Hand-over after the visit to the teaching-kit customer.

They make and sell hobby-robotics components from their own lines, and now want a complete Arduino two-wheel drive robot car for schools, 10,000 a year. Its modules must also sell as spares, so existing patterns bind us:
- Controller: Uno R3 outline, holes and headers.
- Gear motors: the common TT pattern, 48:1. The case is 22.3 mm high and 18.7 mm wide. Shafts are 5.4 mm across, 3.7 mm over the flats, 9 mm out on both sides. M3 holes sit 17.5 mm apart, 20.6 mm behind the shaft.
- The motor board also sells alone, to users with 7 to 12 V packs.

What the car must do:
- Obey a phone from 8 m, indoors, on dry floors at 10 to 35 °C.
- Run at 0.25 m/s or more on the level and climb a 1 in 12 access ramp.
- Turn round inside a 450 mm circle with every cable connected.
- Run for 6 hours at 5 V and 4 W, then recharge from a USB lead. The supply comes off by hand and shows how full it is.
- Weigh no more than 650 g.
- Store in a 300 x 200 x 100 mm tray with cables, jumper wires and radio unplugged.
- Keep 15 mm clear under the body, apart from the wheels and their mounts.

Teachers want the workings and wiring in plain view. Pupils rewire it without soldering, pull the wheels off by hand and bolt on their own parts with M3 screws. A later lesson adds an optical gate to measure travel, in steps of 15 mm or finer. The customer's house rule is flame class V-0 for anything enclosing a lithium cell.

The customer runs a general plastics and electronics shop: moulding, printing, machining, sheet cutting and forming, pressing and circuit-board assembly. The usual suppliers provide castings, extrusions, springs, fasteners, rubber, motors, cells and plating.

---

**What 550 grams asks of two small motors**

I budget 550 g, which is 5.4 N on the floor. A 1 in 12 ramp takes 5.4 / 12 = 0.45 N, and rolling at 3% adds 0.16 N. On 66 mm wheels that is 0.61 x 0.033 / 2 = 0.010 N m each. A TT gear motor stalls at about 0.04 N m on 3 V, and I rate it at 0.02 N m steady. It turns 100 rpm unloaded on 3 V, or 0.35 m/s. Level rolling takes 7% of stall torque, so expect about 0.32 m/s.

**Turning in 450 mm**

A steered front axle loses. With a 124 mm wheelbase and 30° of lock, the rear axle's middle runs on a 215 mm radius and the outer tyre near 290 mm, against the 225 mm allowed. Four driven wheels would turn on the spot, but four stalled motors at 0.5 A take 2.0 A before the controller draws anything, and a 5 V bank port gives about 2.1 A. So I use two driven wheels, steered by their speed difference, and a swivel castor under the tail.

**Six hours, and where the battery goes**

Four AA rechargeables hold about 12 Wh, which is three hours. One 3.7 V, 8 Ah pouch cell holds 29.6 Wh. At 85% conversion, 25 Wh / 4 W gives 6.3 hours. It goes into a flat USB power bank, 70 x 136 x 15 mm, on hook-and-loop pads.

Lengthwise behind the boards, the bank would make the car about 318 mm long, too much for the tray. Crosswise, it ends 157 mm behind the axle and overhangs the deck by 25 mm. Its mass sits almost over the castor and puts the car's centre about 60 mm behind the axle. In reverse the castor's contact swings forward to 100 mm, and the driven wheels keep about 40% of the weight, 2.2 N. At a friction of 0.5 that grips with 1.1 N, and the ramp needs 0.61 N.

**One clear plate**

Everything hangs on a 3 mm clear acrylic deck, 210 mm long. Aluminium would hide the wiring and need insulating under the boards. A moulded tray would freeze a hole pattern that teachers will want changed. Laser cutting suits 10,000 a year and makes the slots free, but acrylic cracks from sharp corners, so the slots are rounded.

The gearboxes lie against the underside. Each is clamped between two acrylic tabs that drop through the deck and hang by their heads. M3 x 30 screws pass through 3 + 18.7 + 3 = 24.7 mm and leave room for a 4 mm lock nut. The upper screw lies only 2.4 mm below the deck, less than half a nut's width, so the deck has a slot for the nut to travel along and another for the jaws that hold it. The castor stands on 10 mm pillars, which bring its 34.15 mm height up to the deck.

The bumper is 154 mm wide and ends 9 mm ahead of the tyres. Fourteen spare M3 holes take the pupils' additions, though about five of them are covered by the controller and the bank. The deck also has over a dozen unassigned ports and windows.

**Forty-eight to one in a TT case**

Two parallel axes 11.25 mm apart carry every gear after the motor's pinion, at module 0.5: 27/9 x 30/15 x 30/15 x 36/9 = 48. The first mesh is a crown gear, because the motor lies across the output shaft. The last mesh is the hardest worked. At the motor's full 6 V, 0.08 N m on a 9 mm pitch radius is 8.9 N. Over 2.25 mm of face, with a form factor of 0.3, that is about 26 MPa, under the yield of acetal (about 60) and moist nylon (about 40). The steady 0.02 N m gives a quarter of it, which leaves room for fatigue. The two materials alternate along the train so that no gear meshes with its own kind.

The crown gear, third gear and output gear turn on a steel pin or in the case. The second gear runs loose on the steel core that joins the two ends of the output shaft. At 20,000 gearboxes a year everything plastic here is moulded, so walls carry 1° of draft. Wherever a part bears on a gated gear end, a 0.4 mm relief clears the gate mark. A soft TPU strap hooks over both case halves and pulls the motor home, so a motor comes out without opening the gearbox.

**Wheels that come off by hand**

A plain press fit on plastic flats is either loose or immovable. The hubs therefore have 0.05 mm of play and four small crush ribs, 0.1 mm tight, which alone do the gripping. The rims are ABS and the tyres hollow rubber, stretched on between flanges. On the inner shaft ends sit discs with 20 slots: 207 mm of tyre travel / 20 = 10.4 mm per slot. They run in cross-shaped slots in the deck, through which a gate can drop later.

**Boards and current**

The motor board uses an L298 bridge. Small MOSFET drivers waste less, but many are rated near 1.2 A, and a TT motor that stalls at 1 A on 6 V would ask for about 2 A on a 12 V pack. The L298 is rated at 2 A. The price is about 2 V lost, which leaves the motors 3 V from a 5 V bank. With both stalled that is 2 V x 1.0 A = 2 W, which brings the small finned heat sink to about 90 °C on a 35 °C day, too hot to touch, so its size is still open.

The board's own regulator (not drawn yet) can't work from 5 V, so its link stays open and the supply cable feeds motors and logic separately. That link is a 2 mm header, which no ordinary 2.54 mm shunt fits by mistake. A user with a 7 to 12 V pack closes it.

The controller board is an Uno R3 pin-out, with the 2 x 3 pin ICSP header that some add-on boards plug into. Three screws hold the board, because a wire tie through its two rear holes would cross that header. A bought Bluetooth serial module hangs at the front left on its own leads. Its 3.3 V input is to be protected by a divider on D1 (not drawn yet), so D1 serves only as a serial output. The radio shares D0 and D1 with the USB link, so its leads come off while a sketch is loaded.

The bank's two ports share 2.1 A; stalled motors, controller, radio and buzzer need about 1.3 A. One port feeds the controller through a standard 0.5 m USB cable, the other feeds the motor board. Everything a pupil rewires is a jumper, a plug or a screw terminal. Outside the boards and the bank, the motor tags are soldered.

**Building it**

The gearbox base takes pin, shafts, gears and motor from one side; then come the lid, two screws, the strap and the slotted disc. Tabs drop into the deck, the gear motors rise between them, and the screws go through. Castor, boards and buzzer follow, then jumpers, bank, cables, wheels and radio. Four screws open the bank, and stretch-release tape lets the cell out once its two leads are unsoldered.

**Against the brief**

- Speed: met by calculation, 0.32 m/s on the level against 0.25.
- Ramp: met, 0.010 N m needed against 0.02.
- Turning circle: met. The USB cable's loop reaches furthest, about 190 mm from the axle's middle, so 380 mm across.
- Run time: to be tested. I calculate 6.3 h with a new cell, which leaves only 5% for cold rooms and ageing. A worn cell will fall short, so before release the bank needs a larger one.
- Supply: met for lifting off by hand. The charging socket and four light pipes are drawn; the charger, the 5 V converter and the lamps aren't in the model yet.
- Mass: met on an estimate of 550 g against 650.
- Tray: met, 253 x 159 x 78 mm in 300 x 200 x 100.
- Clearance: met, 19.5 mm at the tabs' feet against 15.
- TT and Uno R3 patterns: met, with the ICSP header in its R3 place.
- 7 to 12 V packs: not shown. The capacitors stand 35 V and the chip 46 V, but the regulator, flyback diodes and a 2 mm shunt for the link have still to be added. The heat sink won't carry the chip's full 2 A for long, which stays open with its size.
- Travel steps: met, 10.4 mm against 15; no gate is fitted.
- Wiring in view, no soldering, M3 additions: met.
- Workings in view: met. Opaque cases would hide the gears, so both case halves are moulded in clear ABS, which costs more than yellow.
- 10 to 35 °C: missed. With both motors held stalled on a 35 °C day, the heat sink reaches about 90 °C, hot to touch. Before release it needs a thermal switch that cuts the motor supply while the metal is still too cool to burn a finger, on a 12 V pack too. The model has no such switch yet. With this heat sink, 2 W gives 55 °C of rise, so a switch that opens at 55 °C leaves 2 x 20 / 55 = 0.73 W, or 0.36 A at 2 V lost. Two TT motors may draw that on the level. The size of the heat sink and the temperatures at which the switch opens and closes have to be worked out together, then tested, and a long climb on a hot day may still trip it.
- Wheels off by hand: to be tested; I estimate under 100 N. If pupils can't manage that, the crush ribs must grip less.
- Radio at 8 m: to be tested. iPhones can't pair with a classic serial module; if the customer wants them, it must be a Bluetooth Low Energy one.
- V-0: open until the grades are chosen. The shells and port panel need a PC-ABS rated V-0 at their thinnest walls, about 0.9 mm, and the small light guide in the lid a clear polycarbonate rated V-0 at its 1.5 mm. Acrylic would miss the rule; polycarbonate may dim the lamps a little. The guide is moulded, because a laser browns the edges that the light passes through.

Three more weak spots remain to be settled. The bridge wastes about two fifths of the motor voltage, which a MOSFET bridge rated for 2 A would mend. The long cable loop can snag and needs a clip or a shorter cable. And there is no stop button: you pull the black plug. I have to ask the customer whether a switch should go into the deck's free window.

design.py (build123d, millimetres) builds the pieces and their assembly, and ends with product, the parts list, where each made piece names the folder of its shop programs. Its other words: bodies: what moves as one, the first standing still; joins: how the copies of a body hold; joints: a tree, each at 0 in the pose drawn; couples: gears, screws, belts and cables; rolls: how it runs on the floor; cables: drawn only; order: each copy with the way it comes from, and how far; show: about six seconds of the product at work; along: threaded on before the wire is fixed; yearly: how many are made in a year; spec: the ratings, loads, sizes and flows of such a product; drives: what moves each axis. Part 1 of 3:

FILE: design.py
"""Two-wheel drive robot car: clear deck, two 48:1 gear motors, castor, controller, bridge driver, radio, buzzer and power bank."""
import math

from build123d import *


UP = (Align.CENTER, Align.CENTER, Align.MIN)
DOWN = (Align.CENTER, Align.CENTER, Align.MAX)
SIDES = (-1, 1)  # left, right
DRAFT, SHUT_OFF = 1, 3  # walls, and faces along which steel shuts on steel
M3, M3_CLEAR, M3_BOARD = 3, 3.4, 3.2
NUT_H, LOCK_NUT_H, WASHER_D, WASHER_T = 2.4, 4, 7, 0.5
TAPPER_PILOT, TAPPER_CLEAR = 1.6, 2.2

# Wheels
TYRE_R, TYRE_W, TRACK = 33, 26, 133
TYRE_WALL, CROWN_DROP, SHOULDER_Z, SIDEWALL_R = 2.3, 0.5, 9.8, 29.3
TREAD_BLOCKS, TREAD_DEPTH, TREAD_GROOVE, TREAD_ROW, TREAD_SLANT = 28, 0.8, 1.3, 5.5, 20
RIM_R, SEAT_R, FLANGE_T, BEAD_STRETCH = 26.5, 24.8, 1.6, 0.9  # the beads are drawn free
BARREL_MOUTH_R, BARREL_R, LIP_R, LIP_EDGE = 23.4, 22.9, 23.9, 0.8
WINDOW_R, LEDGE_BACK, LEDGE_FACE, LEDGE_SLOPE = 21.2, 8, 9.3, 0.6  # a ledge round the barrel carries the spokes' tips
SPOKES, SPOKE_TIP, SPOKE_FLARE, SPOKE_END_R, VALLEY_R = 5, 5.2, 8.5, 22.1, 8
SPOKE_CROWN, SPOKE_END_FACE, SPOKE_WALL, SPOKE_BLEND, SPOKE_DRAFT = 12.6, 10.9, 2.1, 1.3, 3  # the star is domed, and its edges are round
DISH_R, DISH_FLOOR_R, DISH_FLOOR, CAP_R, CAP_FACE = 9.4, 6, 9.7, 4.7, 11.6
HUB_D, HUB_CORE_D, RIB_T, RIB_H = 8.6, 3.3, 1.3, (7, 2)  # the ribs' height at the hub and at the barrel
WHEEL_TURN = 10  # one tooth of the output gear

# Gearbox, TT size: the output axis is z, the motor lies toward +x
BOX_H, BOX_W, BOX_FRONT, BOX_REAR, BOX_WALL, BOX_CORNER = 22.3, 18.7, -11.2, 26, 1.2, 4
CRADLE_W, CRADLE_END = 17.3, 37.4
NOSE_L, NOSE_W, NOSE_T, NOSE_HOLE, NOSE_HOLE_X = 5, 5, 3, 2.8, -13.8
MOUNT_X, MOUNT_Y, MOUNT_HOLE = 20.6, 8.75, 3.2  # the TT's 3 mm holes, opened to clear M3 as moulded
CASE_SCREW_X, CASE_SCREW_Y, CASE_SCREW_SINK, CASE_SCREW_L = 23, 5.05, 1.8, 14
CASE_PEG_X, CASE_PEG_Y, CASE_PEG_D, CASE_PEG_H = -8.2, 8.2, 1.5, 2
POST_BLOCK = 9
HOOK_X, HOOK_L, HOOK_W, HOOK_TOP = 31.5, 2.6, 4.4, 10.6
STUD_D, STUD_H = 4, 2
CORING_X, CORING_D, CORING_DEPTH = 24, 1.6, 3  # a blind hole behind each mounting hole thins the lid's corner
FLOOR = BOX_W / 2 - BOX_WALL
SHAFT_D, SHAFT_FLATS, SHAFT_OUT, SHAFT_FLAT_L, SHAFT_HOLE = 5.4, 3.7, 9, 8, 1.9
SHAFT_END = BOX_W / 2 + SHAFT_OUT
SHAFT_SHOULDER = SHAFT_END - SHAFT_FLAT_L
BEARING_D, THRUST_D = 7.2, 9
RUN, PRESS, END_FLOAT, PIN_SEAT = 0.15, 0.08, 0.15, 0.06
HUB_PLAY, CRUSH, CRUSH_R, CRUSH_X, CRUSH_LEAD = 0.05, 0.1, 0.5, 1.2, 3  # only the crush ribs grip, so a hand fits and pulls a hub
PIN_D, PIN_L, PIN_FOOT, PIN_BOSS_TOP = 2, 18, -8, -5.2
CORE_L, KNURL_L = 24, 4.5
STRAP_T, STRAP_W, STRAP_START, STRAP_WINDOW, STRAP_STRETCH = 1.2, 10.5, 27.6, 8, 0.6
STRAP_CORNER = 6  # the strap lies on the end cap's shoulders, so that its stretch goes into tension
DISC_D, DISC_T, DISC_HUB_H, DISC_SLOTS, DISC_SLOT, DISC_SLOT_R = 26, 2, 5.4, 20, (3.6, 1.4), 9.8

# Gear train: 27/9 x 30/15 x 30/15 x 36/9 = 48
MODULE, PRESSURE, BACKLASH = 0.5, 20, 0.06
SMALL, MIDDLE, LARGE, OUTPUT = (9, 0.4, 0.8), (15, 0.2, 0.95), (30, -0.2, 1), (36, -0.4, 1)  # teeth, shift, addendum
PIN_X = MODULE * (SMALL[0] + OUTPUT[0]) / 2
CROWN_TEETH, CROWN_R, CROWN_TIP, CROWN_ROOT, CROWN_BACK = 27, (6.6, 7.8), -1.95, -3, -4.2
CROWN_TIP_W, CROWN_ROOT_W = (0.42, 0.24), (0.96, 1.5)
CROWN_REST_R, CROWN_REST_D, CROWN_REST_GAP = 6.8, 2, 0.05  # a rest behind the first mesh stops the crown gear tipping: contact ratio 1.27 at least
CROWN_PINION_TOP = 1.2
SECOND_WHEEL, SECOND_PINION_TOP = (-1.4, 1), 5.2
THIRD_WHEEL = (3.3, 4.8)
OUTPUT_WHEEL = (5.45, 7.7)
INNER_FLANGE_TOP, GEAR_HUB_D = -6.8, 4.4
PINION_L = 4.5
GATE_ROOM_D, GATE_ROOM, THIRD_HUB_D = 4, 0.4, 5.8  # what bears on a pinion's end is relieved over that pinion's gate

# Size 130 motor: the can's front is z = 0, the shaft points to +z
CAN_D, CAN_FLATS, CAN_L, CAN_WALL, CAP_L = 20.1, 15.1, 20, 0.5, 5
MOTOR_SHAFT_D, MOTOR_SHAFT_OUT, MOTOR_BOSS_D, MOTOR_BOSS_H = 2, 9, 6.1, 1.6
REAR_BOSS_D, REAR_BOSS_H, BUSH_D = 9, 1.5, 4.5
ROTOR_D, ROTOR_Z, ROTOR_L, AIR_GAP, COMMUTATOR_D, COMMUTATOR_Z = 13, -14.5, 9, 0.4, 3.6, -23.2
TAG_X, TAG_Z, TAG_OUT = 6.3, -21.2, 2.2
CRIMP_W, CRIMP_SLIT, CRIMP_L = 2.4, 0.7, 2.5  # a tongue on each round side of the can holds the end cap
MOTOR_END = BOX_REAR + CAN_L + CAP_L + REAR_BOSS_H

# Deck
DECK_T, DECK_W, DECK_FRONT, DECK_L = 3, 100, -78, 210
DECK_Z = TYRE_R + BOX_H / 2
DECK_TOP = DECK_Z + DECK_T
BUMPER_W, BUMPER_REAR, BUMPER_TIP_X, BUMPER_KNEE = 154, -42, -47, (-74, 42)
TAIL_SAG = 8
TAB_W, TAB_HEAD_W, TAB_FOOT, TAB_PLAY, TAB_LEAD = 10, 15, 19.5, 0.4, 2
NUT_SLOT, SPANNER_SLOT = (5, 10), (12.4, 3.2)  # the upper motor nut comes along the first onto its screw; the second clears the jaws that hold it
SLOT_CORNER, TAB_CORNER = 1.2, 0.6  # acrylic cracks from sharp corners
BOX_Y = DECK_W / 2 - DECK_T - BOX_W / 2
INNER_TAB_Y, OUTER_TAB_Y = BOX_Y - (BOX_W + DECK_T) / 2, BOX_Y + (BOX_W + DECK_T) / 2
HUB_END = BOX_Y + SHAFT_SHOULDER - TRACK / 2
DISC_Y = BOX_Y - SHAFT_SHOULDER - DISC_HUB_H + DISC_T / 2
CROSS_SLOT, CROSS_ARM = (19, 5), (7, 17)
FRONT_SLOT_X, FRONT_SLOT_L = -71, 58
SIDE_SLOT_AT, SIDE_SLOT_L, SIDE_SLOT_W, SIDE_SLOT_TURN = (-61, 51), 24, 4.5, 62
PORT_HOLE = (7, 4.5)
FRONT_PORTS, TAIL_PORTS, TAIL_PORT = ((-43, 35), (-43, 43)), ((78, 41), (87, 41), (96, 41)), (4.5, 7)
SERVO_WINDOW_X, SERVO_WINDOW = -45, (12, 23)
SWITCH_WINDOW_X, SWITCH_WINDOW = 15, (19, 13)
CABLE_PORT_X, CABLE_PORT_D = 49, 18
LEAD_HOLES, LEAD_HOLE_D = ((47.5, 45), (62, 40)), 4  # a lead's housing passes through
SPARE_HOLES = ((-47, 26), (-60, 26), (-50, 69), (-23, 36), (76, 15), (74, 27), (120, 43))

# One-inch plate castor: the top of the flange is z = 0
CASTOR_X, CASTOR_FLANGE, CASTOR_HOLES, CASTOR_T = 112, (38, 32), (30, 24), 1.2
STANDOFF_L, STANDOFF_AF = 10, 5.5
CASTOR_H = DECK_Z - STANDOFF_L
ROLLER_D, ROLLER_W, TRAIL, AXLE_D, FORK_GAP = 25, 13, 12, 4, 14
RACE_R, BALL_D, BALLS, BALL_Z, FORK_TOP, FORK_R, KING_D = 8.5, 3, 14, -1.9, -2.6, 12.5, 5

# Boards and connectors
BOARD_T, PITCH, POST, POST_L, POST_DRILL = 1.6, 2.54, 0.64, 6, 1
LEAD_L, CONTACT_GRIP = 3, 0.02
POST_SEAT = POST - CONTACT_GRIP
SOCKET_H, HEADER_H, JUMPER_W, JUMPER_L = 8.5, 2.5, 2.5, 12
SPACER_D = 6

# Controller, Uno R3 outline, holes and headers
UNO_OUTLINE = ((0, 0), (66, 0), (66, 2.5), (68.6, 5.1), (68.6, 37.8), (66, 40.4), (66, 51.8), (64.5, 53.3), (0, 53.3))
UNO_HOLES = ((13.97, 2.54), (66.04, 7.62), (66.04, 35.56), (15.24, 50.8))
UNO_SCREW_Y, UNO_TURN, UNO_LIFT = -17, 6, 6
UNO_ROWS = {"power": (27.94, 2.54, 8), "analog": (50.8, 2.54, 6), "high": (18.8, 50.8, 10), "low": (45.72, 50.8, 8)}  # first pin and count
ICSP_AT = (64.9, 27.94)  # the middle of its 2 x 3 pins
USB_B_FRONT, USB_B_Y, USB_B_SIZE, USB_B_MOUTH = -6.3, 38.1, (16.3, 12, 11), (8.45, 7.8)  # USB 2.0 type B receptacle
USB_B_PINS = tuple((x, y) for x in (15, 13) for y in (1.25, -1.25))
USB_B_LUGS = ((10.29, 6.02), (10.29, -6.02))
USB_B_FLAP, USB_B_SEAM, USB_B_DIMPLES = 3, 0.2, ((11, 7.5), (14.8, 4.5))  # the rear cover folds round the shell's sides
JACK_FRONT, JACK_Y, JACK_SIZE, JACK_BORE, JACK_PIN = -3, 7.62, (14, 9, 11), 6.3, 2  # 5.5 x 2.1 barrel jack
JACK_LUGS = ((13.7, 0, 90), (7.7, 0, 90), (10.7, -4.7, 0))

# Driver, about its middle
DRIVER_SIZE, DRIVER_HOLES, DRIVER_AT, DRIVER_TURN, DRIVER_LIFT = 43, 37, (48.5, 1.5), 4, 4
SINK_W, SINK_H, SINK_FINS, FIN_T, FIN_L, SINK_BASE, SINK_WING = 23, 25, 6, 1.1, 5.8, 3, 6
SINK_FACE_X, SINK_SCREW_Z = -12.7, 19.7
CHIP_W, CHIP_T, CHIP_TAB_T, CHIP_BODY_Z, CHIP_TOP = 20, 4.6, 1.6, (5.5, 16), 22.5  # Multiwatt 15
CHIP_ROWS = (9.58, 4.5)
CHIP_PINS = tuple((CHIP_ROWS[k % 2], (k - 7) * PITCH / 2) for k in range(15))
TERMINAL_PITCH, TERMINAL_D, TERMINAL_H, TERMINAL_WIRE_Z, TERMINAL_DRILL = 5, 7.6, 10, 3.6, 1.3
MOTOR_TERMINAL_AT, SUPPLY_TERMINAL_AT = (7.3, 17.5), (17.5, -7.6)
INPUT_AT, ENABLE_X, ENABLE_Y, REGULATOR_LINK_AT = (19, 8.05), 17.73, (1.7, 14.4), (11.2, -6.5)
LINK_PITCH, LINK_POST, LINK_POST_L, LINK_DRILL = 2, 0.5, 4, 0.8  # the regulator's link is of the 2 mm series, which no jumper or enable shunt fits
CAPACITOR_D, CAPACITOR_H, CAPACITORS_AT = 8, 10.2, ((3.6, -7.2), (10.7, 7))

# Power bank, about its middle; the ports face -y
BANK_W, BANK_L, BANK_H, BANK_CORNER, BANK_EDGE, BANK_AT = 70, 136, 15, 8, 3.5, (122, -10)
BANK_WALL, BANK_FLOOR, LIP_T, LIP_H, BANK_PLAY = 2, 1.2, 0.9, 1.2, 0.15
PANEL_W, PANEL_H, PANEL_T, PANEL_EAR, PANEL_EAR_T, PANEL_PLAY = 50, 9.6, 1.5, 1.6, 1.3, 0.1
WINDOW_W = PANEL_W + 0.8  # at the parting; the port window's ends lean in from there
PANEL_RIB_X, PANEL_RIB = (6.5, 14, 22), (0.9, 3.5)  # they back the panel in both shells, and carry the board's front edge
PORT_X, PORT_PLAY = 15, 0.4
STRIP_Y, STRIP_L, STRIP_T, MARKS, MARK_PITCH, MARK_W = -58.5, 28, 1.5, 4, 6.4, 3
LAMP_PITCH, PIPE_FOOT_W, PIPE_LIFT, PIPE_SLOT, PIPE_COLLAR = 3, 1.5, 1.1, 22, 1  # one light pipe from each lamp to its mark
BADGE_Y, BADGE_SIZE, BADGE_H = -51, (42, 24), 0.3
BANK_BOARD_Y, BANK_BOARD_SIZE, BANK_BOARD_T, BANK_BOARD_Z = -53, (58, 26), 1, -3.85
BANK_SCREW_X, BANK_SCREW_Y, BANK_SCREW_Z, BANK_SCREW_L = 25.5, (-48, 62), -5.4, 10
BANK_SCREWS = [(hand * BANK_SCREW_X, y) for y in BANK_SCREW_Y for hand in (-1, 1)]  # they let the cell out, and the first two hold the board
USB_A_SIZE, USB_A_FLARE, USB_A_SHELL = (13.3, 14, 5.7), (14.5, 0.55, 7), (12, 4.5)  # USB 2.0 type A receptacle (Connfly DS1095) and plug
USB_A_PINS, USB_A_LUGS = tuple((x, 13) for x in (3.5, 1, -1, -3.5)), ((-6.57, 10.29), (6.57, 10.29))
MICRO_SIZE, MICRO_FLARE, MICRO_PITCH = (7.5, 5, 2.5), (8, 0.6, 3), 0.65  # USB micro-B receptacle (Molex 105017)
MICRO_PADS_Y, MICRO_EDGE_Y, MICRO_PEG, MICRO_LUG = 4.85, 0.7, (2.5, 4.85), (3.5, 2.15)  # from its mouth: the contacts' pads, the board's edge and the shell's legs
PORT_FRONT, MICRO_FRONT = 0.2 - BANK_L / 2, 0.4 - BANK_L / 2
MICRO_Z, TONGUE_W = BANK_BOARD_Z + BANK_BOARD_T + MICRO_SIZE[2] / 2, 10
CELL_SIZE, CELL_Y, CELL_GUARD = (60, 90, 11), 11, (40, 4, 5)
CELL_TAPE, CELL_FOAM, CELL_FOAM_X = (50, 80, 0.2), (6, 80, 2), 24.5  # between the foam strips the cell has 1.4 to swell into
FENCE_T, CELL_PLAY, FENCE_CORNER, FENCE_ROOT, FENCE_TIES = 1, 0.5, 3, 0.6, (3, 5)  # a wall round the cell, tied to the shell at the rear and the sides
CELL_Z = BANK_FLOOR + CELL_TAPE[2] - BANK_H / 2
PAD_SIZE, PAD_AT = (30, 20, 4), (110, 26)  # hook-and-loop pads under the bank

# Radio, buzzer and plugs
RADIO_SIZE, RADIO_MODULE, SLEEVE_T = (37.5, 15.5, 1.2), (27, 13, 0.8), 0.3
RADIO_PADS, RADIO_PAD_PITCH, AERIAL_BARS, AERIAL_SIZE, AERIAL_TRACK = 13, 1.5, 9, (3.4, 10.4, 0.1), 0.5
RADIO_AT, RADIO_HEADING, RADIO_RISE, RADIO_ROLL = (-50, -63, 53), -44, 12, 34
BUZZER_D, BUZZER_H, BUZZER_PINS, BUZZER_AT, BUZZER_TURN = 12, 9.5, 7.6, (-4.5, 3), 30
A_PLUG_IN, B_PLUG_IN, PLUG_OUT = 8.6, 9.3, 12
BLUE_D, BLACK_D, WIRE_D = 4.6, 3.3, 1.4


def polar(r, degrees):
    return r * math.cos(math.radians(degrees)), r * math.sin(math.radians(degrees))


def both(*spots):
    """Each spot on the left and on the right."""
    return [(x, side * y) for x, y in spots for side in SIDES]


def row(count, pitch=PITCH):
    return [(k - (count - 1) / 2) * pitch for k in range(count)]


def grid(size):
    return both((-size[0] / 2, size[1] / 2), (size[0] / 2, size[1] / 2))


def at(place, *point):
    return [round(v, 2) for v in (place * Pos(*point)).position]


def way(place, *direction):
    return [round(v, 4) for v in (place * Pos(*direction)).position - place.position]


# Where the units sit
GEARBOX = {side: Pos(0, side * BOX_Y, TYRE_R) * Rot(-90 * side, 0, 0) for side in SIDES}
OUTPUT_AXIS = {side: GEARBOX[side] * Rot(0, 0, WHEEL_TURN) for side in SIDES}
WHEEL = {side: OUTPUT_AXIS[side] * Pos(0, 0, TRACK / 2 - BOX_Y) for side in SIDES}
MOTOR = {side: GEARBOX[side] * Location(Plane((BOX_REAR, 0, 0), (0, -1, 0), (-1, 0, 0))) for side in SIDES}
CASTOR = Pos(CASTOR_X, 0, CASTOR_H)
UNO = Pos(FRONT_SLOT_X, UNO_SCREW_Y, DECK_TOP + UNO_LIFT) * Rot(0, 0, UNO_TURN) * Pos(-UNO_HOLES[0][0], -UNO_HOLES[0][1])
UNO_TOP = UNO * Pos(0, 0, BOARD_T)
DRIVER = Pos(*DRIVER_AT, DECK_TOP + DRIVER_LIFT) * Rot(0, 0, DRIVER_TURN)
DRIVER_TOP = DRIVER * Pos(0, 0, BOARD_T)
BANK = Pos(*BANK_AT, DECK_TOP + PAD_SIZE[2] + BANK_H / 2)
RADIO = Pos(*RADIO_AT) * Rot(0, 0, RADIO_HEADING) * Rot(0, -RADIO_RISE, 0) * Rot(RADIO_ROLL, 0, 0) * Pos(JUMPER_L, 0, 0)
BUZZER = Pos(*BUZZER_AT, DECK_TOP) * Rot(0, 0, BUZZER_TURN)
DRIVER_MOUNTS = grid((DRIVER_HOLES, DRIVER_HOLES))
DRIVER_SCREWS = [(x, y) for x, y in DRIVER_MOUNTS if x < 0 or y > 0]  # the left rear hole stays empty


def gear_outline(teeth, shift, addendum):
    """Involute teeth, the first on +x."""
    pitch_r, pressure = MODULE * teeth / 2, math.radians(PRESSURE)
    base_r, tip_r, root_r = pitch_r * math.cos(pressure), pitch_r + MODULE * (addendum + shift), pitch_r - MODULE * (1.25 - shift)
    thickness = MODULE * (math.pi / 2 + 2 * shift * math.tan(pressure)) - BACKLASH

    def half(r):
        roll = math.acos(min(base_r / r, 1))
        return math.degrees(thickness / (2 * pitch_r) + math.tan(pressure) - pressure - math.tan(roll) + roll)

    flank = (root_r, (max(base_r, root_r) + tip_r) / 2, tip_r)
    with BuildSketch(mode=Mode.PRIVATE) as tooth:
        with BuildLine():
            upper, lower = (ThreePointArc(*[polar(r, hand * half(r)) for r in flank]) for hand in (1, -1))
            Line(upper @ 1, lower @ 1)
            Polyline(upper @ 0, (root_r - MODULE, 0), lower @ 0)
        make_face()
    with BuildSketch(mode=Mode.PRIVATE) as outline:
        Circle(root_r)
        with PolarLocations(0, teeth):
            add(tooth.sketch)
    return outline.sketch


def flatted(diameter, flats):
    """A circle with two flats that face +y and -y."""
    with BuildSketch(mode=Mode.PRIVATE) as outline:
        Circle(diameter / 2)
        Rectangle(diameter + 1, flats, mode=Mode.INTERSECT)
    return outline.sketch


def hub_socket(depth):
    """What a hub leaves free for the TT shaft, from its mouth at z = 0 toward +z: two flats, each with two crush ribs that start as a taper."""
    with BuildPart(mode=Mode.PRIVATE) as socket:
        extrude(flatted(SHAFT_D + HUB_PLAY, SHAFT_FLATS + HUB_PLAY), depth)
        with Locations((0, 0, CRUSH_LEAD)):
            with Locations(*grid((2 * CRUSH_X, SHAFT_FLATS - CRUSH + 2 * CRUSH_R))):
                Cone(CRUSH_R - 2 * CRUSH, CRUSH_R, CRUSH_LEAD, align=DOWN, mode=Mode.SUBTRACT)
                Cylinder(CRUSH_R, depth, align=UP, mode=Mode.SUBTRACT)
    return socket.part


def gate_room():
    """A shallow recess round a bore, from z = 0 toward +z, with the lead-in for the pin at its floor."""
    with BuildPart(mode=Mode.PRIVATE) as room:
        Cylinder(GATE_ROOM_D / 2, GATE_ROOM, align=UP)
        with Locations((0, 0, GATE_ROOM)):
            Cone(PIN_D / 2 + 0.3, PIN_D / 2 - 0.1, 0.4, align=UP)
    return room.part


# ---- Chassis
def make_deck():
    tail = DECK_FRONT + DECK_L
    with BuildPart() as deck:
        with BuildSketch() as plan:
            with BuildLine():
                nose = ThreePointArc((BUMPER_KNEE[0], -BUMPER_KNEE[1]), (DECK_FRONT, 0), BUMPER_KNEE)
                for side in SIDES:
                    tip = (BUMPER_TIP_X, side * BUMPER_W / 2)
                    TangentArc(nose @ (side > 0), tip, tangent=(nose % (side > 0)) * side)
                    Polyline(tip, (BUMPER_REAR, side * BUMPER_W / 2), (BUMPER_REAR, side * DECK_W / 2), (tail - TAIL_SAG, side * DECK_W / 2))
                ThreePointArc((tail - TAIL_SAG, -DECK_W / 2), (tail, 0), (tail - TAIL_SAG, DECK_W / 2))
            make_face()
            fillet(plan.vertices().group_by(Axis.X)[-1], 5)
            fillet(plan.vertices().filter_by_position(Axis.X, BUMPER_REAR - 0.1, BUMPER_REAR + 0.1), 1.5)
            with Locations(*both((MOUNT_X, INNER_TAB_Y - TAB_CORNER))):
                RectangleRounded(TAB_W + TAB_PLAY, DECK_T + TAB_PLAY + 2 * TAB_CORNER, TAB_CORNER, mode=Mode.SUBTRACT)
            with Locations(*both((MOUNT_X, DECK_W / 2))):
                RectangleRounded(TAB_W + TAB_PLAY, 2 * DECK_T + TAB_PLAY, TAB_CORNER, mode=Mode.SUBTRACT)
            with Locations(*both((MOUNT_X, INNER_TAB_Y - (DECK_T + NUT_SLOT[1]) / 2 + SLOT_CORNER))):
                RectangleRounded(NUT_SLOT[0], NUT_SLOT[1] + 2 * SLOT_CORNER, SLOT_CORNER, mode=Mode.SUBTRACT)
            with Locations(*both((MOUNT_X, INNER_TAB_Y - (DECK_T + SPANNER_SLOT[1]) / 2))):
                RectangleRounded(*SPANNER_SLOT, SLOT_CORNER, mode=Mode.SUBTRACT)
            with Locations(*both((0, DISC_Y))):  # the encoder discs run in these
                RectangleRounded(*CROSS_SLOT, SLOT_CORNER, mode=Mode.SUBTRACT)
                RectangleRounded(*CROSS_ARM, SLOT_CORNER, mode=Mode.SUBTRACT)
            with Locations((FRONT_SLOT_X, 0)):
                SlotOverall(FRONT_SLOT_L, M3_CLEAR, rotation=90, mode=Mode.SUBTRACT)
            for side in SIDES:
                with Locations((SIDE_SLOT_AT[0], side * SIDE_SLOT_AT[1])):
                    SlotOverall(SIDE_SLOT_L, SIDE_SLOT_W, rotation=side * SIDE_SLOT_TURN, mode=Mode.SUBTRACT)
            for spots, size in ((both(*FRONT_PORTS), PORT_HOLE), (both(*TAIL_PORTS), TAIL_PORT), ([(SERVO_WINDOW_X, 0)], SERVO_WINDOW), ([(SWITCH_WINDOW_X, 0)], SWITCH_WINDOW)):
                with Locations(*spots):
                    RectangleRounded(*size, 0.6, mode=Mode.SUBTRACT)
            with Locations((CABLE_PORT_X, 0)):
                Circle(CABLE_PORT_D / 2, mode=Mode.SUBTRACT)
            screws = [at(CASTOR, *p)[:2] for p in grid(CASTOR_HOLES)] + [at(DRIVER, *p)[:2] for p in DRIVER_MOUNTS] + [at(UNO, *p)[:2] for p in UNO_HOLES[1:3]]
            with Locations(*map(tuple, screws), *both(*SPARE_HOLES), BUZZER_AT):
                Circle(M3_CLEAR / 2, mode=Mode.SUBTRACT)
            with Locations(*both(*LEAD_HOLES)):
                Circle(LEAD_HOLE_D / 2, mode=Mode.SUBTRACT)
        extrude(amount=DECK_T)
    return deck.part


def make_motor_tab():
    """Drawn about the gearbox's middle height."""
    shoulder, foot = DECK_TOP - TYRE_R, TAB_FOOT - TYRE_R
    with BuildPart() as tab:
        with BuildSketch() as plan:
            with Locations((0, foot)):
                Rectangle(TAB_W, shoulder - foot, align=(Align.CENTER, Align.MIN))
            with Locations((0, shoulder)):
                Rectangle(TAB_HEAD_W, DECK_T, align=(Align.CENTER, Align.MIN))
            fillet(plan.vertices().group_by(Axis.Y)[0], TAB_LEAD)  # leads the tab into its slot
            fillet(plan.vertices().group_by(Axis.Y)[-1], 1)
            with Locations(*both((0, MOUNT_Y))):
                Circle(M3_CLEAR / 2, mode=Mode.SUBTRACT)
        extrude(amount=DECK_T)
    return tab.part


# ---- Gear motor
def gearbox_plan(inset):
    """The gear case at its parting, inset from the outside."""
    with BuildSketch(mode=Mode.PRIVATE) as plan:
        with Locations(((BOX_FRONT + BOX_REAR) / 2, 0)):
            Rectangle(BOX_REAR - BOX_FRONT - 2 * inset, BOX_H - 2 * inset)
        fillet(plan.vertices().group_by(Axis.X)[0], BOX_CORNER - inset)
    return plan.sketch


def motor_pocket():
    """The can's seat; its front leans with the draft of the bulkhead."""
    with BuildPart(mode=Mode.PRIVATE) as pocket:
        extrude(Plane.YZ.offset(BOX_REAR - 1) * flatted(CAN_D + 0.1, CAN_FLATS + 0.1), 2 * CAN_L)
        with BuildSketch():
            with Locations((BOX_REAR - 0.1, 0)):
                Rectangle(3 * CAN_L, 2 * CAN_D, align=(Align.MIN, Align.CENTER))
        extrude(amount=BOX_W, taper=0.75 * DRAFT, mode=Mode.INTERSECT)
    return pocket.part


def gearbox_half():
    """What base and lid share; it stands on the parting and closes toward +z."""
    with BuildPart(mode=Mode.PRIVATE) as half:
        extrude(gearbox_plan(0), BOX_W / 2, taper=DRAFT)
        fillet(half.faces().sort_by(Axis.Z)[-1].edges(), 0.5)
        with BuildPart() as cradle:
            extrude(Plane.YZ.offset(BOX_REAR - 1) * flatted(BOX_H - 0.1, CRADLE_W), CRADLE_END - BOX_REAR + 1)
            with BuildSketch():
                Rectangle(2 * CRADLE_END, 2 * BOX_H)
            extrude(amount=BOX_W, taper=DRAFT, mode=Mode.INTERSECT)
        with BuildSketch(Plane.XY.offset(CRADLE_W / 2)):
            with Locations((HOOK_X, 0)):
                Rectangle(HOOK_L, HOOK_W)
        extrude(amount=HOOK_TOP - CRADLE_W / 2, taper=DRAFT)
        chamfer(half.faces().sort_by(Axis.Z)[-1].edges().sort_by(Axis.X)[-1], 1.3)  # lead-in for the strap
        with BuildPart(mode=Mode.SUBTRACT) as room:  # the gears' room, less the posts for pegs, bolts and screws
            extrude(gearbox_plan(BOX_WALL), FLOOR, taper=DRAFT)
            fillet(room.faces().sort_by(Axis.Z)[-1].edges(), BOX_WALL / 2)
            for (x, y), r, reach in (((CASE_PEG_X, CASE_PEG_Y), 1.8, -1), ((MOUNT_X, MOUNT_Y), 2.6, 1), ((CASE_SCREW_X, CASE_SCREW_Y), 2.1, 1)):
                with BuildSketch():
                    with Locations(*both((x + reach * (POST_BLOCK / 2 - r), y + POST_BLOCK / 2 - r))):
                        RectangleRounded(POST_BLOCK, POST_BLOCK, r)
                extrude(amount=FLOOR + 0.5, taper=-DRAFT * 0.6, mode=Mode.SUBTRACT)
        add(motor_pocket(), mode=Mode.SUBTRACT)
        with Locations((BOX_REAR, 0, 0)):
            Cylinder(MOTOR_BOSS_D / 2 + 0.05, 2 * MOTOR_BOSS_H + 1, rotation=(0, 90, 0), mode=Mode.SUBTRACT)
        with Locations((0, 0, FLOOR)):
            Cylinder(THRUST_D / 2 + 0.2, BOX_WALL + 0.5, align=UP)
        Cylinder(BEARING_D / 2, BOX_W, align=UP, mode=Mode.SUBTRACT)
        chamfer(half.edges().filter_by(GeomType.CIRCLE).filter_by(lambda e: abs(e.radius - BEARING_D / 2) < 0.01).sort_by(Axis.Z)[0], 0.3)
        with Locations(*both((MOUNT_X, MOUNT_Y))):
            Cone(MOUNT_HOLE / 2 + 0.085, MOUNT_HOLE / 2, BOX_W / 2, align=UP, mode=Mode.SUBTRACT)
    return half.part


def make_gearbox_base():
    with BuildPart() as base:
        add(mirror(gearbox_half(), Plane.XY, mode=Mode.PRIVATE))
        with BuildSketch(Plane.XY.offset(-NOSE_T / 2)) as nose:
            with Locations((BOX_FRONT - 0.05, 0)):
                Rectangle(NOSE_L, NOSE_W, align=(Align.MAX, Align.CENTER))
            fillet(nose.vertices().group_by(Axis.X)[0], 0.8)
            with Locations((NOSE_HOLE_X, 0)):
                Circle(NOSE_HOLE / 2, mode=Mode.SUBTRACT)
        extrude(amount=NOSE_T)
        with Locations((BOX_FRONT, 0, 0)):
            Box(1, NOSE_W, NOSE_T / 2, align=DOWN)
        with Locations(*both((CASE_PEG_X, CASE_PEG_Y))):
            Cone(CASE_PEG_D / 2, CASE_PEG_D / 2 - 0.15, CASE_PEG_H, align=UP)
        with Locations((PIN_X, 0, -FLOOR)):
            Cone(GEAR_HUB_D / 2 + 0.3, GEAR_HUB_D / 2 + 0.2, FLOOR + PIN_BOSS_TOP, align=UP)
        with Locations((PIN_X + CROWN_REST_R, 0, -FLOOR)):
            Cone(CROWN_REST_D / 2 + 0.1, CROWN_REST_D / 2, FLOOR + CROWN_BACK - CROWN_REST_GAP, align=UP)
        with Locations((PIN_X, 0, PIN_FOOT)):
            Cylinder((PIN_D + PIN_SEAT) / 2, BOX_W / 2, align=UP, mode=Mode.SUBTRACT)
        with Locations((PIN_X, 0, PIN_BOSS_TOP)):
            Cone(PIN_D / 2, PIN_D / 2 + 0.3, 0.3, align=DOWN, mode=Mode.SUBTRACT)
        with Locations(*both((CASE_SCREW_X, CASE_SCREW_Y))):
            Cone(TAPPER_PILOT / 2 - 0.05, TAPPER_PILOT / 2 + 0.02, FLOOR - 1, align=DOWN, mode=Mode.SUBTRACT)
    return base.part


def make_gearbox_lid():
    with BuildPart() as lid:
        add(gearbox_half())
        with Locations((BOX_REAR - BOX_WALL / 2, 0, FLOOR + 0.2)):  # backs the screw heads
            Box(BOX_REAR - CASE_SCREW_X + 2, 2 * CASE_SCREW_Y, CASE_SCREW_SINK, align=(Align.MAX, Align.CENTER, Align.MAX))
        with Locations((PIN_X, 0, BOX_W / 2)):
            Cone(STUD_D / 2 + 0.05, STUD_D / 2, STUD_H, align=UP)
        with Locations((PIN_X, 0, FLOOR)):
            Cylinder((PIN_D + PIN_SEAT) / 2, PIN_FOOT + PIN_L - FLOOR + 0.2, align=UP, mode=Mode.SUBTRACT)
            add(gate_room(), mode=Mode.SUBTRACT)
        with Locations(*both((CASE_PEG_X, CASE_PEG_Y))):
            Cylinder(CASE_PEG_D / 2 + 0.05, CASE_PEG_H + 0.5, align=UP, mode=Mode.SUBTRACT)
        with Locations(*both((CASE_SCREW_X, CASE_SCREW_Y))):
            Cone(TAPPER_CLEAR / 2 + 0.04, TAPPER_CLEAR / 2 - 0.05, BOX_W / 2, align=UP, mode=Mode.SUBTRACT)
            with Locations((0, 0, BOX_W / 2)):
                Cylinder(1.97, CASE_SCREW_SINK, align=DOWN, mode=Mode.SUBTRACT)
        with Locations(*[(*p, BOX_W / 2) for p in both((CORING_X, MOUNT_Y))]):
            Cone(CORING_D / 2 - 0.05, CORING_D / 2, CORING_DEPTH, align=DOWN, mode=Mode.SUBTRACT)
    return lid.part


def strap_room():
    """What the strap goes round, in the plane of the output axis."""
    with BuildSketch(Plane.XZ, mode=Mode.PRIVATE) as room:
        Polygon((STRAP_START, -CRADLE_W / 2 - 0.25), (MOTOR_END, -CRADLE_W / 2), (MOTOR_END, CRADLE_W / 2), (STRAP_START, CRADLE_W / 2 + 0.25), align=None)
        fillet(room.vertices().group_by(Axis.X)[-1], STRAP_CORNER)
    return room.sketch


def strap_band():
    """The strap's width, which narrows from its hooks to the motor's end."""
    length = MOTOR_END + STRAP_T - STRAP_START
    with BuildPart(mode=Mode.PRIVATE) as band:
        with BuildSketch():
            with Locations((STRAP_START + length / 2, 0)):
                Trapezoid(STRAP_W, length, 90 - SHUT_OFF, rotation=-90)
        extrude(amount=BOX_W, both=True)
    return band.part


def strap_windows():
    """Right through both legs, for the hooks."""
    with BuildPart(mode=Mode.PRIVATE) as windows:
        with Locations((HOOK_X - HOOK_L / 2 + STRAP_STRETCH, 0, 0)):
            Box(STRAP_WINDOW, HOOK_W + 0.4, 4 * BOX_W, align=(Align.MIN, Align.CENTER, Align.CENTER))
    return windows.part


def make_motor_strap():
    """Drawn free; stretched over the hooks, it pulls the motor against the bulkhead with about 10 N."""
    with BuildPart() as strap:
        with BuildSketch(Plane.YZ.offset(STRAP_START)):
            Rectangle(STRAP_W + 1, CRADLE_W + 2 * STRAP_T + 0.5)
        extrude(amount=MOTOR_END + STRAP_T - STRAP_START, taper=DRAFT / 2)
        fillet(strap.faces().sort_by(Axis.X)[-1].edges().sort_by(SortBy.LENGTH)[:2], STRAP_CORNER + STRAP_T)
        add(strap_band(), mode=Mode.INTERSECT)
        extrude(strap_room(), STRAP_W, both=True, mode=Mode.SUBTRACT)
        add(strap_windows(), mode=Mode.SUBTRACT)
        with Locations((MOTOR_END, 0, 0)):
            Cylinder(MOTOR_SHAFT_D, 4 * STRAP_T, rotation=(0, 90, 0), mode=Mode.SUBTRACT)
    return strap.part


def make_motor_pinion():
    with BuildPart() as pinion:
        extrude(gear_outline(*SMALL), PINION_L, dir=(0, 0, 1))
        Hole((MOTOR_SHAFT_D - PRESS) / 2)  # the shaft's knurl bites into this
        Cone(MOTOR_SHAFT_D / 2 + 0.2, MOTOR_SHAFT_D / 2 - 0.1, 0.3, align=UP, mode=Mode.SUBTRACT)
    return pinion.part


def make_crown_gear():
    """The teeth mesh with the hub seated on its boss, where their force holds it; the end float lies above."""
    with BuildPart() as crown:
        with Locations((0, 0, CROWN_BACK)):
            Cylinder(CROWN_R[1] + 0.15, CROWN_ROOT - CROWN_BACK, align=UP)
            Cylinder(GEAR_HUB_D / 2, CROWN_BACK - PIN_BOSS_TOP, align=DOWN)
        with BuildPart(mode=Mode.PRIVATE) as tooth:
            for r, tip, root in zip(CROWN_R, CROWN_TIP_W, CROWN_ROOT_W):
                with BuildSketch(Plane.YZ.offset(r - root * root / (8 * r))):
                    Polygon((-root / 2, CROWN_ROOT), (root / 2, CROWN_ROOT), (tip / 2, CROWN_TIP), (-tip / 2, CROWN_TIP), align=None)
            loft(ruled=True)
        with PolarLocations(0, CROWN_TEETH):
            add(tooth.part)
        extrude(Pos(0, 0, CROWN_ROOT) * gear_outline(*MIDDLE), CROWN_PINION_TOP - CROWN_ROOT, dir=(0, 0, 1))
        Hole((PIN_D + RUN) / 2)
    return crown.part


def compound_gear(hub_d, hub_foot, wheel, pinion, pinion_top):
    with BuildPart(mode=Mode.PRIVATE) as gear:
        extrude(Pos(0, 0, wheel[0]) * gear_outline(*LARGE), wheel[1] - wheel[0], dir=(0, 0, 1))
        extrude(Pos(0, 0, wheel[1]) * gear_outline(*pinion), pinion_top - wheel[1], dir=(0, 0, 1))
        with Locations((0, 0, hub_foot)):
            Cone(hub_d / 2 - 0.1, hub_d / 2, wheel[0] - hub_foot, align=UP)
        Hole((PIN_D + RUN) / 2)
        with Locations((0, 0, hub_foot)):
            Cone(PIN_D / 2 + 0.35, PIN_D / 2 + 0.05, 0.3, align=UP, mode=Mode.SUBTRACT)
    return gear.part


def make_second_gear():
    return compound_gear(GEAR_HUB_D, INNER_FLANGE_TOP + END_FLOAT, SECOND_WHEEL, MIDDLE, SECOND_PINION_TOP)


def make_third_gear():
    foot = CROWN_PINION_TOP + END_FLOAT
    with BuildPart() as gear:
        add(compound_gear(THIRD_HUB_D, foot, THIRD_WHEEL, SMALL, FLOOR - END_FLOAT))
        with Locations((0, 0, foot)):
            add(gate_room(), mode=Mode.SUBTRACT)
    return gear.part


def shaft_end(start):
    """Thrust collar, journal and flatted end of the TT output shaft, toward +z."""
    with BuildPart(mode=Mode.PRIVATE) as end:
        with Locations((0, 0, start)):
            Cylinder(THRUST_D / 2, FLOOR - END_FLOAT - start, align=UP)
            Cylinder((BEARING_D - RUN) / 2, SHAFT_SHOULDER - start, align=UP)
        extrude(Pos(0, 0, SHAFT_SHOULDER) * flatted(SHAFT_D, SHAFT_FLATS), SHAFT_FLAT_L)
        chamfer(end.faces().sort_by(Axis.Z)[-1].edges(), 0.3)
        with Locations((0, 0, SHAFT_END)):
            Hole(SHAFT_HOLE / 2, 5)
        with Locations((0, 0, start)):
            Cylinder((PIN_D - PRESS) / 2, CORE_L / 2 - start, align=UP, mode=Mode.SUBTRACT)
            Cone(PIN_D / 2 + 0.2, PIN_D / 2 - 0.1, 0.3, align=UP, mode=Mode.SUBTRACT)
    return end.part


def make_output_gear():
    with BuildPart() as gear:
        extrude(Pos(0, 0, OUTPUT_WHEEL[0]) * gear_outline(*OUTPUT), OUTPUT_WHEEL[1] - OUTPUT_WHEEL[0], dir=(0, 0, 1))
        Hole(PIN_D)
        add(shaft_end(OUTPUT_WHEEL[0]))
        with Locations((0, 0, OUTPUT_WHEEL[0])):
            add(gate_room(), mode=Mode.SUBTRACT)
    return gear.part


def make_inner_shaft():
    return shaft_end(-INNER_FLANGE_TOP)


def make_shaft_core():
    with BuildPart() as core:
        Cylinder(PIN_D / 2, CORE_L)
        chamfer(core.edges().filter_by(GeomType.CIRCLE), 0.2)
    return core.part


def make_gear_pin():
    with BuildPart() as pin:
        Cylinder(PIN_D / 2, PIN_L, align=UP)
        chamfer(pin.edges().filter_by(GeomType.CIRCLE), 0.2)
    return pin.part


def make_encoder_disc():
    with BuildPart() as disc:
        with BuildSketch():
            Circle(DISC_D / 2)
            with PolarLocations(DISC_SLOT_R, DISC_SLOTS):
                Rectangle(*DISC_SLOT, mode=Mode.SUBTRACT)
        extrude(amount=DISC_T)
        Cone(HUB_D / 2, HUB_D / 2 - 0.1, DISC_HUB_H, align=UP)
        add(Pos(0, 0, DISC_HUB_H) * Rot(180, 0, 0) * hub_socket(DISC_HUB_H), mode=Mode.SUBTRACT)
        chamfer(disc.faces().sort_by(Axis.Z)[-1].inner_wires()[0].edges(), 0.3)
    return disc.part


def make_motor_can():
    with BuildPart() as can:
        extrude(flatted(CAN_D, CAN_FLATS), -CAN_L)
        fillet(can.faces().sort_by(Axis.Z)[-1].edges(), 0.9)
        Cylinder(MOTOR_BOSS_D / 2, MOTOR_BOSS_H, align=UP)
        extrude(Pos(0, 0, -CAN_WALL - 0.3) * flatted(CAN_D - 2 * CAN_WALL, CAN_FLATS - 2 * CAN_WALL), -CAN_L, mode=Mode.SUBTRACT)
        Hole(BUSH_D / 2)
        with Locations(*[(0, y, -CAN_L) for y in row(2, CRIMP_W + CRIMP_SLIT)]):
            Box(2 * CAN_D, CRIMP_SLIT, CRIMP_L, align=UP, mode=Mode.SUBTRACT)
    return can.part


def make_motor_end_cap():
    with BuildPart() as cap:
        extrude(Pos(0, 0, -CAN_L) * flatted(CAN_D, CAN_FLATS), -CAP_L)
        fillet(cap.faces().sort_by(Axis.Z)[0].edges(), 1.5)
        with Locations((0, 0, -CAN_L - CAP_L)):
            Cylinder(REAR_BOSS_D / 2, REAR_BOSS_H, align=DOWN)
        extrude(Pos(0, 0, -CAN_L) * flatted(CAN_D - 3, CAN_FLATS - 3), 1.2 - CAP_L, mode=Mode.SUBTRACT)
        with Locations(*[(x, 0, -CAN_L) for x in row(2, CAN_D)]):
            Box(4 * CAN_WALL, CRIMP_W + 2 * CRIMP_SLIT, CAP_L, align=DOWN, mode=Mode.SUBTRACT)
        Hole(BUSH_D / 2, 2 * CAN_L)
        add(make_motor_brushes(), mode=Mode.SUBTRACT)
    return cap.part


def make_motor_brushes():
    """Two leaves on the commutator, each bent out to its solder tag."""
    with BuildPart() as brushes:
        with BuildSketch(Plane.XY.offset(TAG_Z - 1)):
            for hand in (-1, 1):
                leaf, tag, top = hand * (COMMUTATOR_D / 2 + 0.02), hand * TAG_X, CAN_FLATS / 2 + TAG_OUT
                Polygon(*[(leaf, -2), (leaf + hand * 0.3, -2), (leaf + hand * 0.3, 4), (tag + hand * 0.3, 4), (tag + hand * 0.3, top), (tag, top), (tag, 4.3), (leaf, 4.3)][::hand], align=None)
        extrude(amount=2)
        with Locations((0, CAN_FLATS / 2 + TAG_OUT - 1, TAG_Z)):
            Cylinder(0.5, CAN_D, rotation=(0, 90, 0), mode=Mode.SUBTRACT)
    return brushes.part


def make_motor_magnets():
    with BuildPart() as magnets:
        with BuildSketch(Plane.XY.offset(ROTOR_Z - 1.5)):
            Circle(CAN_D / 2 - CAN_WALL)
            Circle(ROTOR_D / 2 + AIR_GAP, mode=Mode.SUBTRACT)
            Rectangle(CAN_D, ROTOR_D - 1, mode=Mode.INTERSECT)
        extrude(amount=ROTOR_L + 3)
    return magnets.part


def make_motor_bushes():
    with BuildPart() as bushes:
        with Locations((0, 0, MOTOR_BOSS_H - 2.4), (0, 0, -CAN_L - CAP_L - REAR_BOSS_H)):
            Cylinder(BUSH_D / 2, 2.4, align=UP)
        Hole(MOTOR_SHAFT_D / 2 + 0.02)
    return bushes.part


def make_motor_rotor():
    """Shaft, thrust collar and three-pole stack."""
    with BuildPart() as rotor:
        with BuildSketch(Plane.XY.offset(ROTOR_Z)):
            Circle(ROTOR_D / 2)
            Circle(ROTOR_D / 2 - 1, mode=Mode.SUBTRACT)
            with PolarLocations(ROTOR_D / 2, 3, 60):
                Rectangle(3, 1.8, mode=Mode.SUBTRACT)
            with PolarLocations(3, 3):
                Rectangle(6, 1.8)
            Circle(2)
        extrude(amount=ROTOR_L)
        with Locations((0, 0, MOTOR_SHAFT_OUT)):
            Cylinder(MOTOR_SHAFT_D / 2, MOTOR_SHAFT_OUT + MOTOR_END - BOX_REAR + STRAP_T + 0.6, align=DOWN)
        with Locations((0, 0, -1)):
            Cylinder(1.8, 1.5, align=DOWN)
    return rotor.part


def make_motor_winding():
    """Three coils and the commutator."""
    with BuildPart() as winding:
        with BuildPart(mode=Mode.PRIVATE) as coil:
            with BuildSketch(Plane.YZ.offset(2)):
                with Locations((0, ROTOR_Z + ROTOR_L / 2)):
                    RectangleRounded(5.4, ROTOR_L + 4, 2)
                    Rectangle(1.8, ROTOR_L, mode=Mode.SUBTRACT)
            extrude(amount=2.7)
        with PolarLocations(0, 3):
            add(coil.part)
        with Locations((0, 0, COMMUTATOR_Z - 0.7)):
            Cylinder(COMMUTATOR_D / 2, ROTOR_Z - COMMUTATOR_Z - 2, align=UP)
        with Locations((0, 0, ROTOR_Z - 1.8)):
            Cylinder(3.2, 1.2, align=DOWN)
        Hole(MOTOR_SHAFT_D / 2)
    return winding.part


# ---- Wheel: the face is +z
def behind_spokes():
    """The room behind the star, out to the barrel: the back follows the dish and the dome at one wall."""
    dish_back = DISH_FLOOR - SPOKE_WALL
    with BuildPart(mode=Mode.PRIVATE) as room:
        with BuildSketch(Plane.XZ):
            Polygon((0, -TYRE_W), (SEAT_R - 0.6, -TYRE_W), (SEAT_R - 0.6, LEDGE_BACK), (WINDOW_R - 0.5, LEDGE_BACK), (DISH_R + 1.5, SPOKE_CROWN - SPOKE_WALL),
                    (DISH_FLOOR_R + 1.5, dish_back), (0, dish_back), align=None)
        revolve(axis=Axis.Z)
    return room.part


def spoke_star():
    """Five tapered spokes under one dome, round the dish and its cap."""
    root, foot = SPOKE_TIP + 2 * SPOKE_END_R * math.tan(math.radians(SPOKE_FLARE)), DISH_FLOOR - SPOKE_WALL
    with BuildPart(mode=Mode.PRIVATE) as star:
        with BuildSketch(Plane.XY.offset(foot)) as plan:
            with PolarLocations(0, SPOKES, 90):
                Polygon((0, -root / 2), (SPOKE_END_R, -SPOKE_TIP / 2), (SPOKE_END_R, SPOKE_TIP / 2), (0, root / 2), align=None)
            fillet(plan.vertices().filter_by(lambda v: math.hypot(v.X, v.Y) < WINDOW_R), VALLEY_R)
            fillet(plan.vertices().filter_by(lambda v: math.hypot(v.X, v.Y) > SPOKE_END_R), SPOKE_BLEND + 0.5)
        extrude(amount=TYRE_W / 2 - foot)
        draft(star.faces().filter_by(Plane.XY, reverse=True), Plane.XY.offset(foot), SPOKE_DRAFT)
        with BuildSketch(Plane.XZ):
            with BuildLine():
                dome = TangentArc((DISH_FLOOR_R, SPOKE_CROWN), (BARREL_R, SPOKE_END_FACE), tangent=(1, 0))
                Polyline(dome @ 1, (BARREL_R, foot), (0, foot), (0, SPOKE_CROWN), dome @ 0)
            make_face()
        revolve(axis=Axis.Z, mode=Mode.INTERSECT)
        fillet(star.faces().sort_by(SortBy.AREA).filter_by(lambda f: f.bounding_box().min.Z > foot + 1)[-1].outer_wire().edges(), SPOKE_BLEND)
        with BuildSketch(Plane.XZ) as dish:
            Polygon((0, CAP_FACE), (CAP_R - 0.2, CAP_FACE), (CAP_R, DISH_FLOOR), (DISH_FLOOR_R + 0.6, DISH_FLOOR), (DISH_R, TYRE_W / 2), (0, TYRE_W / 2), align=None)
            fillet(dish.vertices().filter_by(lambda v: v.X > 1 and abs(v.Y - CAP_FACE) < 0.01), 0.8)
            fillet(dish.vertices().group_by(Axis.Y)[0].sort_by(Axis.X)[-1], 2)
        revolve(axis=Axis.Z, mode=Mode.SUBTRACT)
        fillet(star.edges().filter_by(lambda e: e.bounding_box().min.Z > CAP_FACE + 0.1 and math.hypot((e @ 0.5).X, (e @ 0.5).Y) < DISH_R and e.bounding_box().size.Z < 0.01), LIP_EDGE)
        add(behind_spokes(), mode=Mode.SUBTRACT)
    return star.part

def make_rim():
    edge, inner, dish_back = TYRE_W / 2, TYRE_W / 2 - FLANGE_T, DISH_FLOOR - SPOKE_WALL
    with BuildPart() as rim:
        with BuildSketch(Plane.XZ) as section:
            Polygon((WINDOW_R, LEDGE_BACK), (BARREL_R, LEDGE_BACK), (BARREL_MOUTH_R, -edge), (RIM_R, -edge), (RIM_R, -inner), (SEAT_R, 0.1 - inner), (SEAT_R, inner - 0.1), (RIM_R, inner),
                    (RIM_R, edge), (LIP_R, edge), (BARREL_R + 0.3, LEDGE_FACE + LEDGE_SLOPE), (WINDOW_R + 0.1, LEDGE_FACE), align=None)
            fillet(section.vertices().filter_by(lambda v: abs(v.Y) > edge - 0.01 or LEDGE_BACK < v.Y < inner - 1), LIP_EDGE)
            Polygon((0, HUB_END), (HUB_D / 2, HUB_END), (HUB_D / 2 + 0.3, dish_back), (0, dish_back), align=None)
        revolve(axis=Axis.Z)
        add(spoke_star())
        with BuildPart():
            with BuildSketch(Plane.XY.offset(SPOKE_CROWN)):
                with PolarLocations(RIM_R / 2, SPOKES, 90):
                    Rectangle(RIM_R, RIB_T)
            extrude(amount=LEDGE_BACK - RIB_H[0] - SPOKE_CROWN, taper=DRAFT / 2)
            with BuildSketch(Plane.XZ):
                Polygon((HUB_D / 2, LEDGE_BACK - RIB_H[0]), (BARREL_MOUTH_R, LEDGE_BACK - RIB_H[1]), (BARREL_MOUTH_R, SPOKE_CROWN), (HUB_D / 2, SPOKE_CROWN), align=None)
            revolve(axis=Axis.Z, mode=Mode.INTERSECT)
            add(behind_spokes(), mode=Mode.INTERSECT)
        add(Pos(0, 0, HUB_END) * hub_socket(SHAFT_FLAT_L + 0.5), mode=Mode.SUBTRACT)
        chamfer(rim.faces().sort_by(Axis.Z)[0].inner_wires()[0].edges(), 0.4)
        with Locations((0, 0, HUB_END)):
            Cone(HUB_CORE_D / 2 + 0.15, HUB_CORE_D / 2 - 0.15, CAP_FACE - SPOKE_WALL - HUB_END, align=UP, mode=Mode.SUBTRACT)
    return rim.part


def make_tyre():
    edge, bead, shoulder_r = TYRE_W / 2, TYRE_W / 2 - FLANGE_T, TYRE_R - CROWN_DROP
    floor_r = TYRE_R - TREAD_DEPTH
    with BuildPart() as tyre:
        with BuildSketch(Plane.XZ):
            with BuildLine():
                crown = ThreePointArc((shoulder_r, -SHOULDER_Z), (TYRE_R, 0), (shoulder_r, SHOULDER_Z))
                lining = ThreePointArc((shoulder_r - TYRE_WALL, 1 - SHOULDER_Z), (TYRE_R - TYRE_WALL, 0), (shoulder_r - TYRE_WALL, SHOULDER_Z - 1))
                for hand in (-1, 1):
                    wall, inside = (SIDEWALL_R, hand * edge), (SIDEWALL_R - 1, hand * (edge - TYRE_WALL))
                    TangentArc(crown @ (hand > 0), wall, tangent=(crown % (hand > 0)) * hand)
                    Polyline(wall, (RIM_R + 0.1, hand * (edge - 0.3)), (RIM_R + 0.05, hand * bead), (SEAT_R - BEAD_STRETCH, hand * (bead - 0.1)), (SEAT_R - BEAD_STRETCH, hand * (bead - 2.2)), inside)
                    TangentArc(lining @ (hand > 0), inside, tangent=(lining % (hand > 0)) * hand)
            make_face()
        revolve(axis=Axis.Z)
        with BuildSketch(Plane.XZ):
            with Locations((floor_r, 0), (floor_r - 0.15, TREAD_ROW), (floor_r - 0.15, -TREAD_ROW)):
                Rectangle(2, TREAD_GROOVE, align=(Align.MIN, Align.CENTER))
        revolve(axis=Axis.Z, mode=Mode.SUBTRACT)
        with BuildPart(mode=Mode.PRIVATE) as grooves:
            for hand in (-1, 1):
                stagger = 90 * hand / TREAD_BLOCKS
                with Locations(Rot(0, 0, stagger) * Pos(floor_r + 0.05, 0, hand * TREAD_ROW / 2) * Rot(hand * TREAD_SLANT, 0, 0)):
                    Box(2, TREAD_GROOVE, TREAD_ROW, align=(Align.MIN, Align.CENTER, Align.CENTER))
                with BuildSketch(Plane.XZ.rotated((0, 0, -stagger))):
                    Polygon(*[(floor_r - 0.1, hand * TREAD_ROW), (TYRE_R + 1, hand * TREAD_ROW), (TYRE_R + 1, hand * edge), (SIDEWALL_R + 1, hand * edge), (floor_r - 0.7, hand * (SHOULDER_Z + 0.6))][::hand], align=None)
                extrude(amount=TREAD_GROOVE * 0.6, both=True)
        with PolarLocations(0, TREAD_BLOCKS):
            add(grooves.part, mode=Mode.SUBTRACT)
    return tyre.part


# ---- Castor
def make_castor_flange():
    with BuildPart() as flange:
        with BuildSketch():
            RectangleRounded(*CASTOR_FLANGE, 4)
            with Locations(*grid(CASTOR_HOLES)):
                Circle(M3_CLEAR / 2, mode=Mode.SUBTRACT)
        extrude(amount=-CASTOR_T)
        with BuildPart():
            with Locations((0, 0, BALL_Z)):
                Torus(RACE_R, BALL_D / 2 + CASTOR_T)
            split(bisect_by=Plane.XY.offset(-0.5))
        with Locations((0, 0, BALL_Z)):
            Torus(RACE_R, BALL_D / 2 + 0.02, mode=Mode.SUBTRACT)
        Cylinder(KING_D / 2 + 1.5, 0.8, align=UP)  # the centre rivet
        Cylinder(KING_D / 2, CASTOR_T - FORK_TOP + 0.5, align=DOWN)
        with Locations((0, 0, FORK_TOP - CASTOR_T - 0.05)):
            Cylinder(KING_D, 1.2, align=DOWN)
    return flange.part


def make_castor_balls():
    with BuildPart() as balls:
        with Locations((0, 0, BALL_Z)):
            with PolarLocations(RACE_R, BALLS):
                Sphere(BALL_D / 2)
    return balls.part


def make_castor_fork():
    axle_z, under, skirt = ROLLER_D / 2 - CASTOR_H, FORK_TOP - CASTOR_T, FORK_TOP - 4.4
    with BuildPart() as fork:
        with Locations((0, 0, FORK_TOP)):
            Cylinder(FORK_R, FORK_TOP - skirt, align=DOWN)
        fillet(fork.edges().sort_by(Axis.Z)[-1], 1.5)
        with Locations((0, 0, under)):
            Cylinder(FORK_R - CASTOR_T, 5, align=DOWN, mode=Mode.SUBTRACT)
        with BuildPart():
            with Locations((0, 0, BALL_Z)):
                Torus(RACE_R, BALL_D / 2 + CASTOR_T)
            split(bisect_by=Plane.XY.offset(FORK_TOP - 0.5), keep=Keep.BOTTOM)
        with BuildSketch(Plane.XZ.offset(FORK_GAP / 2), Plane.XZ.offset(-FORK_GAP / 2 - CASTOR_T)) as legs:
            Polygon((-9, under + 0.1), (TRAIL - 1.5, axle_z - 7), (TRAIL + 6.5, axle_z - 1.5), (9, under + 0.1), align=None)
            fillet(legs.vertices().sort_by(Axis.Y)[:2], 4)
        extrude(amount=CASTOR_T)
        with Locations((0, 0, BALL_Z)):
            Torus(RACE_R, BALL_D / 2 + 0.02, mode=Mode.SUBTRACT)
        Hole(KING_D / 2 + 0.05, 6)
        with Locations(Plane.XZ * Pos(TRAIL, axle_z)):  # the riveted axle
            Cylinder(AXLE_D / 2, FORK_GAP + 2 * CASTOR_T)
            with Locations((0, 0, FORK_GAP / 2 + CASTOR_T + 0.5), (0, 0, -FORK_GAP / 2 - CASTOR_T - 0.5)):
                Cylinder(AXLE_D * 0.8, 1)
    return fork.part


def make_castor_roller():
    with BuildPart() as roller:
        Cylinder(ROLLER_D / 2, ROLLER_W)
        fillet(roller.edges().filter_by(GeomType.CIRCLE), 2)
        with BuildSketch(Plane.XY.offset(ROLLER_W / 2), Plane.XY.offset(-ROLLER_W / 2)):
            Circle(ROLLER_D / 2 - 3)
            Circle(AXLE_D, mode=Mode.SUBTRACT)
        extrude(amount=3, both=True, mode=Mode.SUBTRACT)
        Cylinder(AXLE_D - 0.5, FORK_GAP - 0.3)
        Hole(AXLE_D / 2 + 0.1)
    return roller.part


# ---- Fasteners
def pan_screw(d, length, head_d, head_h, point=0.36, tip_d=2.3):
    with BuildPart(mode=Mode.PRIVATE) as screw:
        with BuildSketch(Plane.XZ):
            with BuildLine():
                Polyline((head_d * 0.29, head_h), (0, head_h), (0, -length), (tip_d / 2, -length), (d / 2, point - length), (d / 2, 0), (head_d / 2, 0), (head_d / 2, head_h * 0.43))
                TangentArc((head_d / 2, head_h * 0.43), (head_d * 0.29, head_h), tangent=(0, 1))
            make_face()
        revolve(axis=Axis.Z)
        with BuildSketch(Plane.XY.offset(head_h)):
            Rectangle(head_d * 0.52, d * 0.22)
            Rectangle(d * 0.22, head_d * 0.52)
        extrude(amount=-head_h * 0.55, mode=Mode.SUBTRACT)
    return screw.part


def make_m3_screw(length):
    return pan_screw(M3, length, 5.6, 2.4)


def make_tapping_screw(length):
    return pan_screw(2, length, 3.8, 1.66, 1.6, 0.4)


def hexagon_bar(length):
    with BuildPart(mode=Mode.PRIVATE) as bar:
        Cylinder(0.58 * STANDOFF_AF, length, align=UP)
        chamfer(bar.edges().filter_by(GeomType.CIRCLE), 0.4)
        with BuildSketch():
            RegularPolygon(STANDOFF_AF / 2, 6, major_radius=False)
        extrude(amount=length, mode=Mode.INTERSECT)
        Hole(M3 / 2)
    return bar.part


def make_lock_nut():
    with BuildPart() as nut:
        add(hexagon_bar(NUT_H))
        with Locations((0, 0, NUT_H)):
            Cone(2.6, 2.2, LOCK_NUT_H - NUT_H, align=UP)
        Hole(M3 / 2)
    return nut.part


def make_washer():
    with BuildPart() as washer:
        Cylinder(WASHER_D / 2, WASHER_T, align=UP)
        Hole(M3_BOARD / 2)
    return washer.part


def make_standoff():
    return hexagon_bar(STANDOFF_L)


def make_spacer(length):
    with BuildPart() as spacer:
        Cylinder(SPACER_D / 2, length, align=UP)
        Hole(M3_BOARD / 2)
    return spacer.part
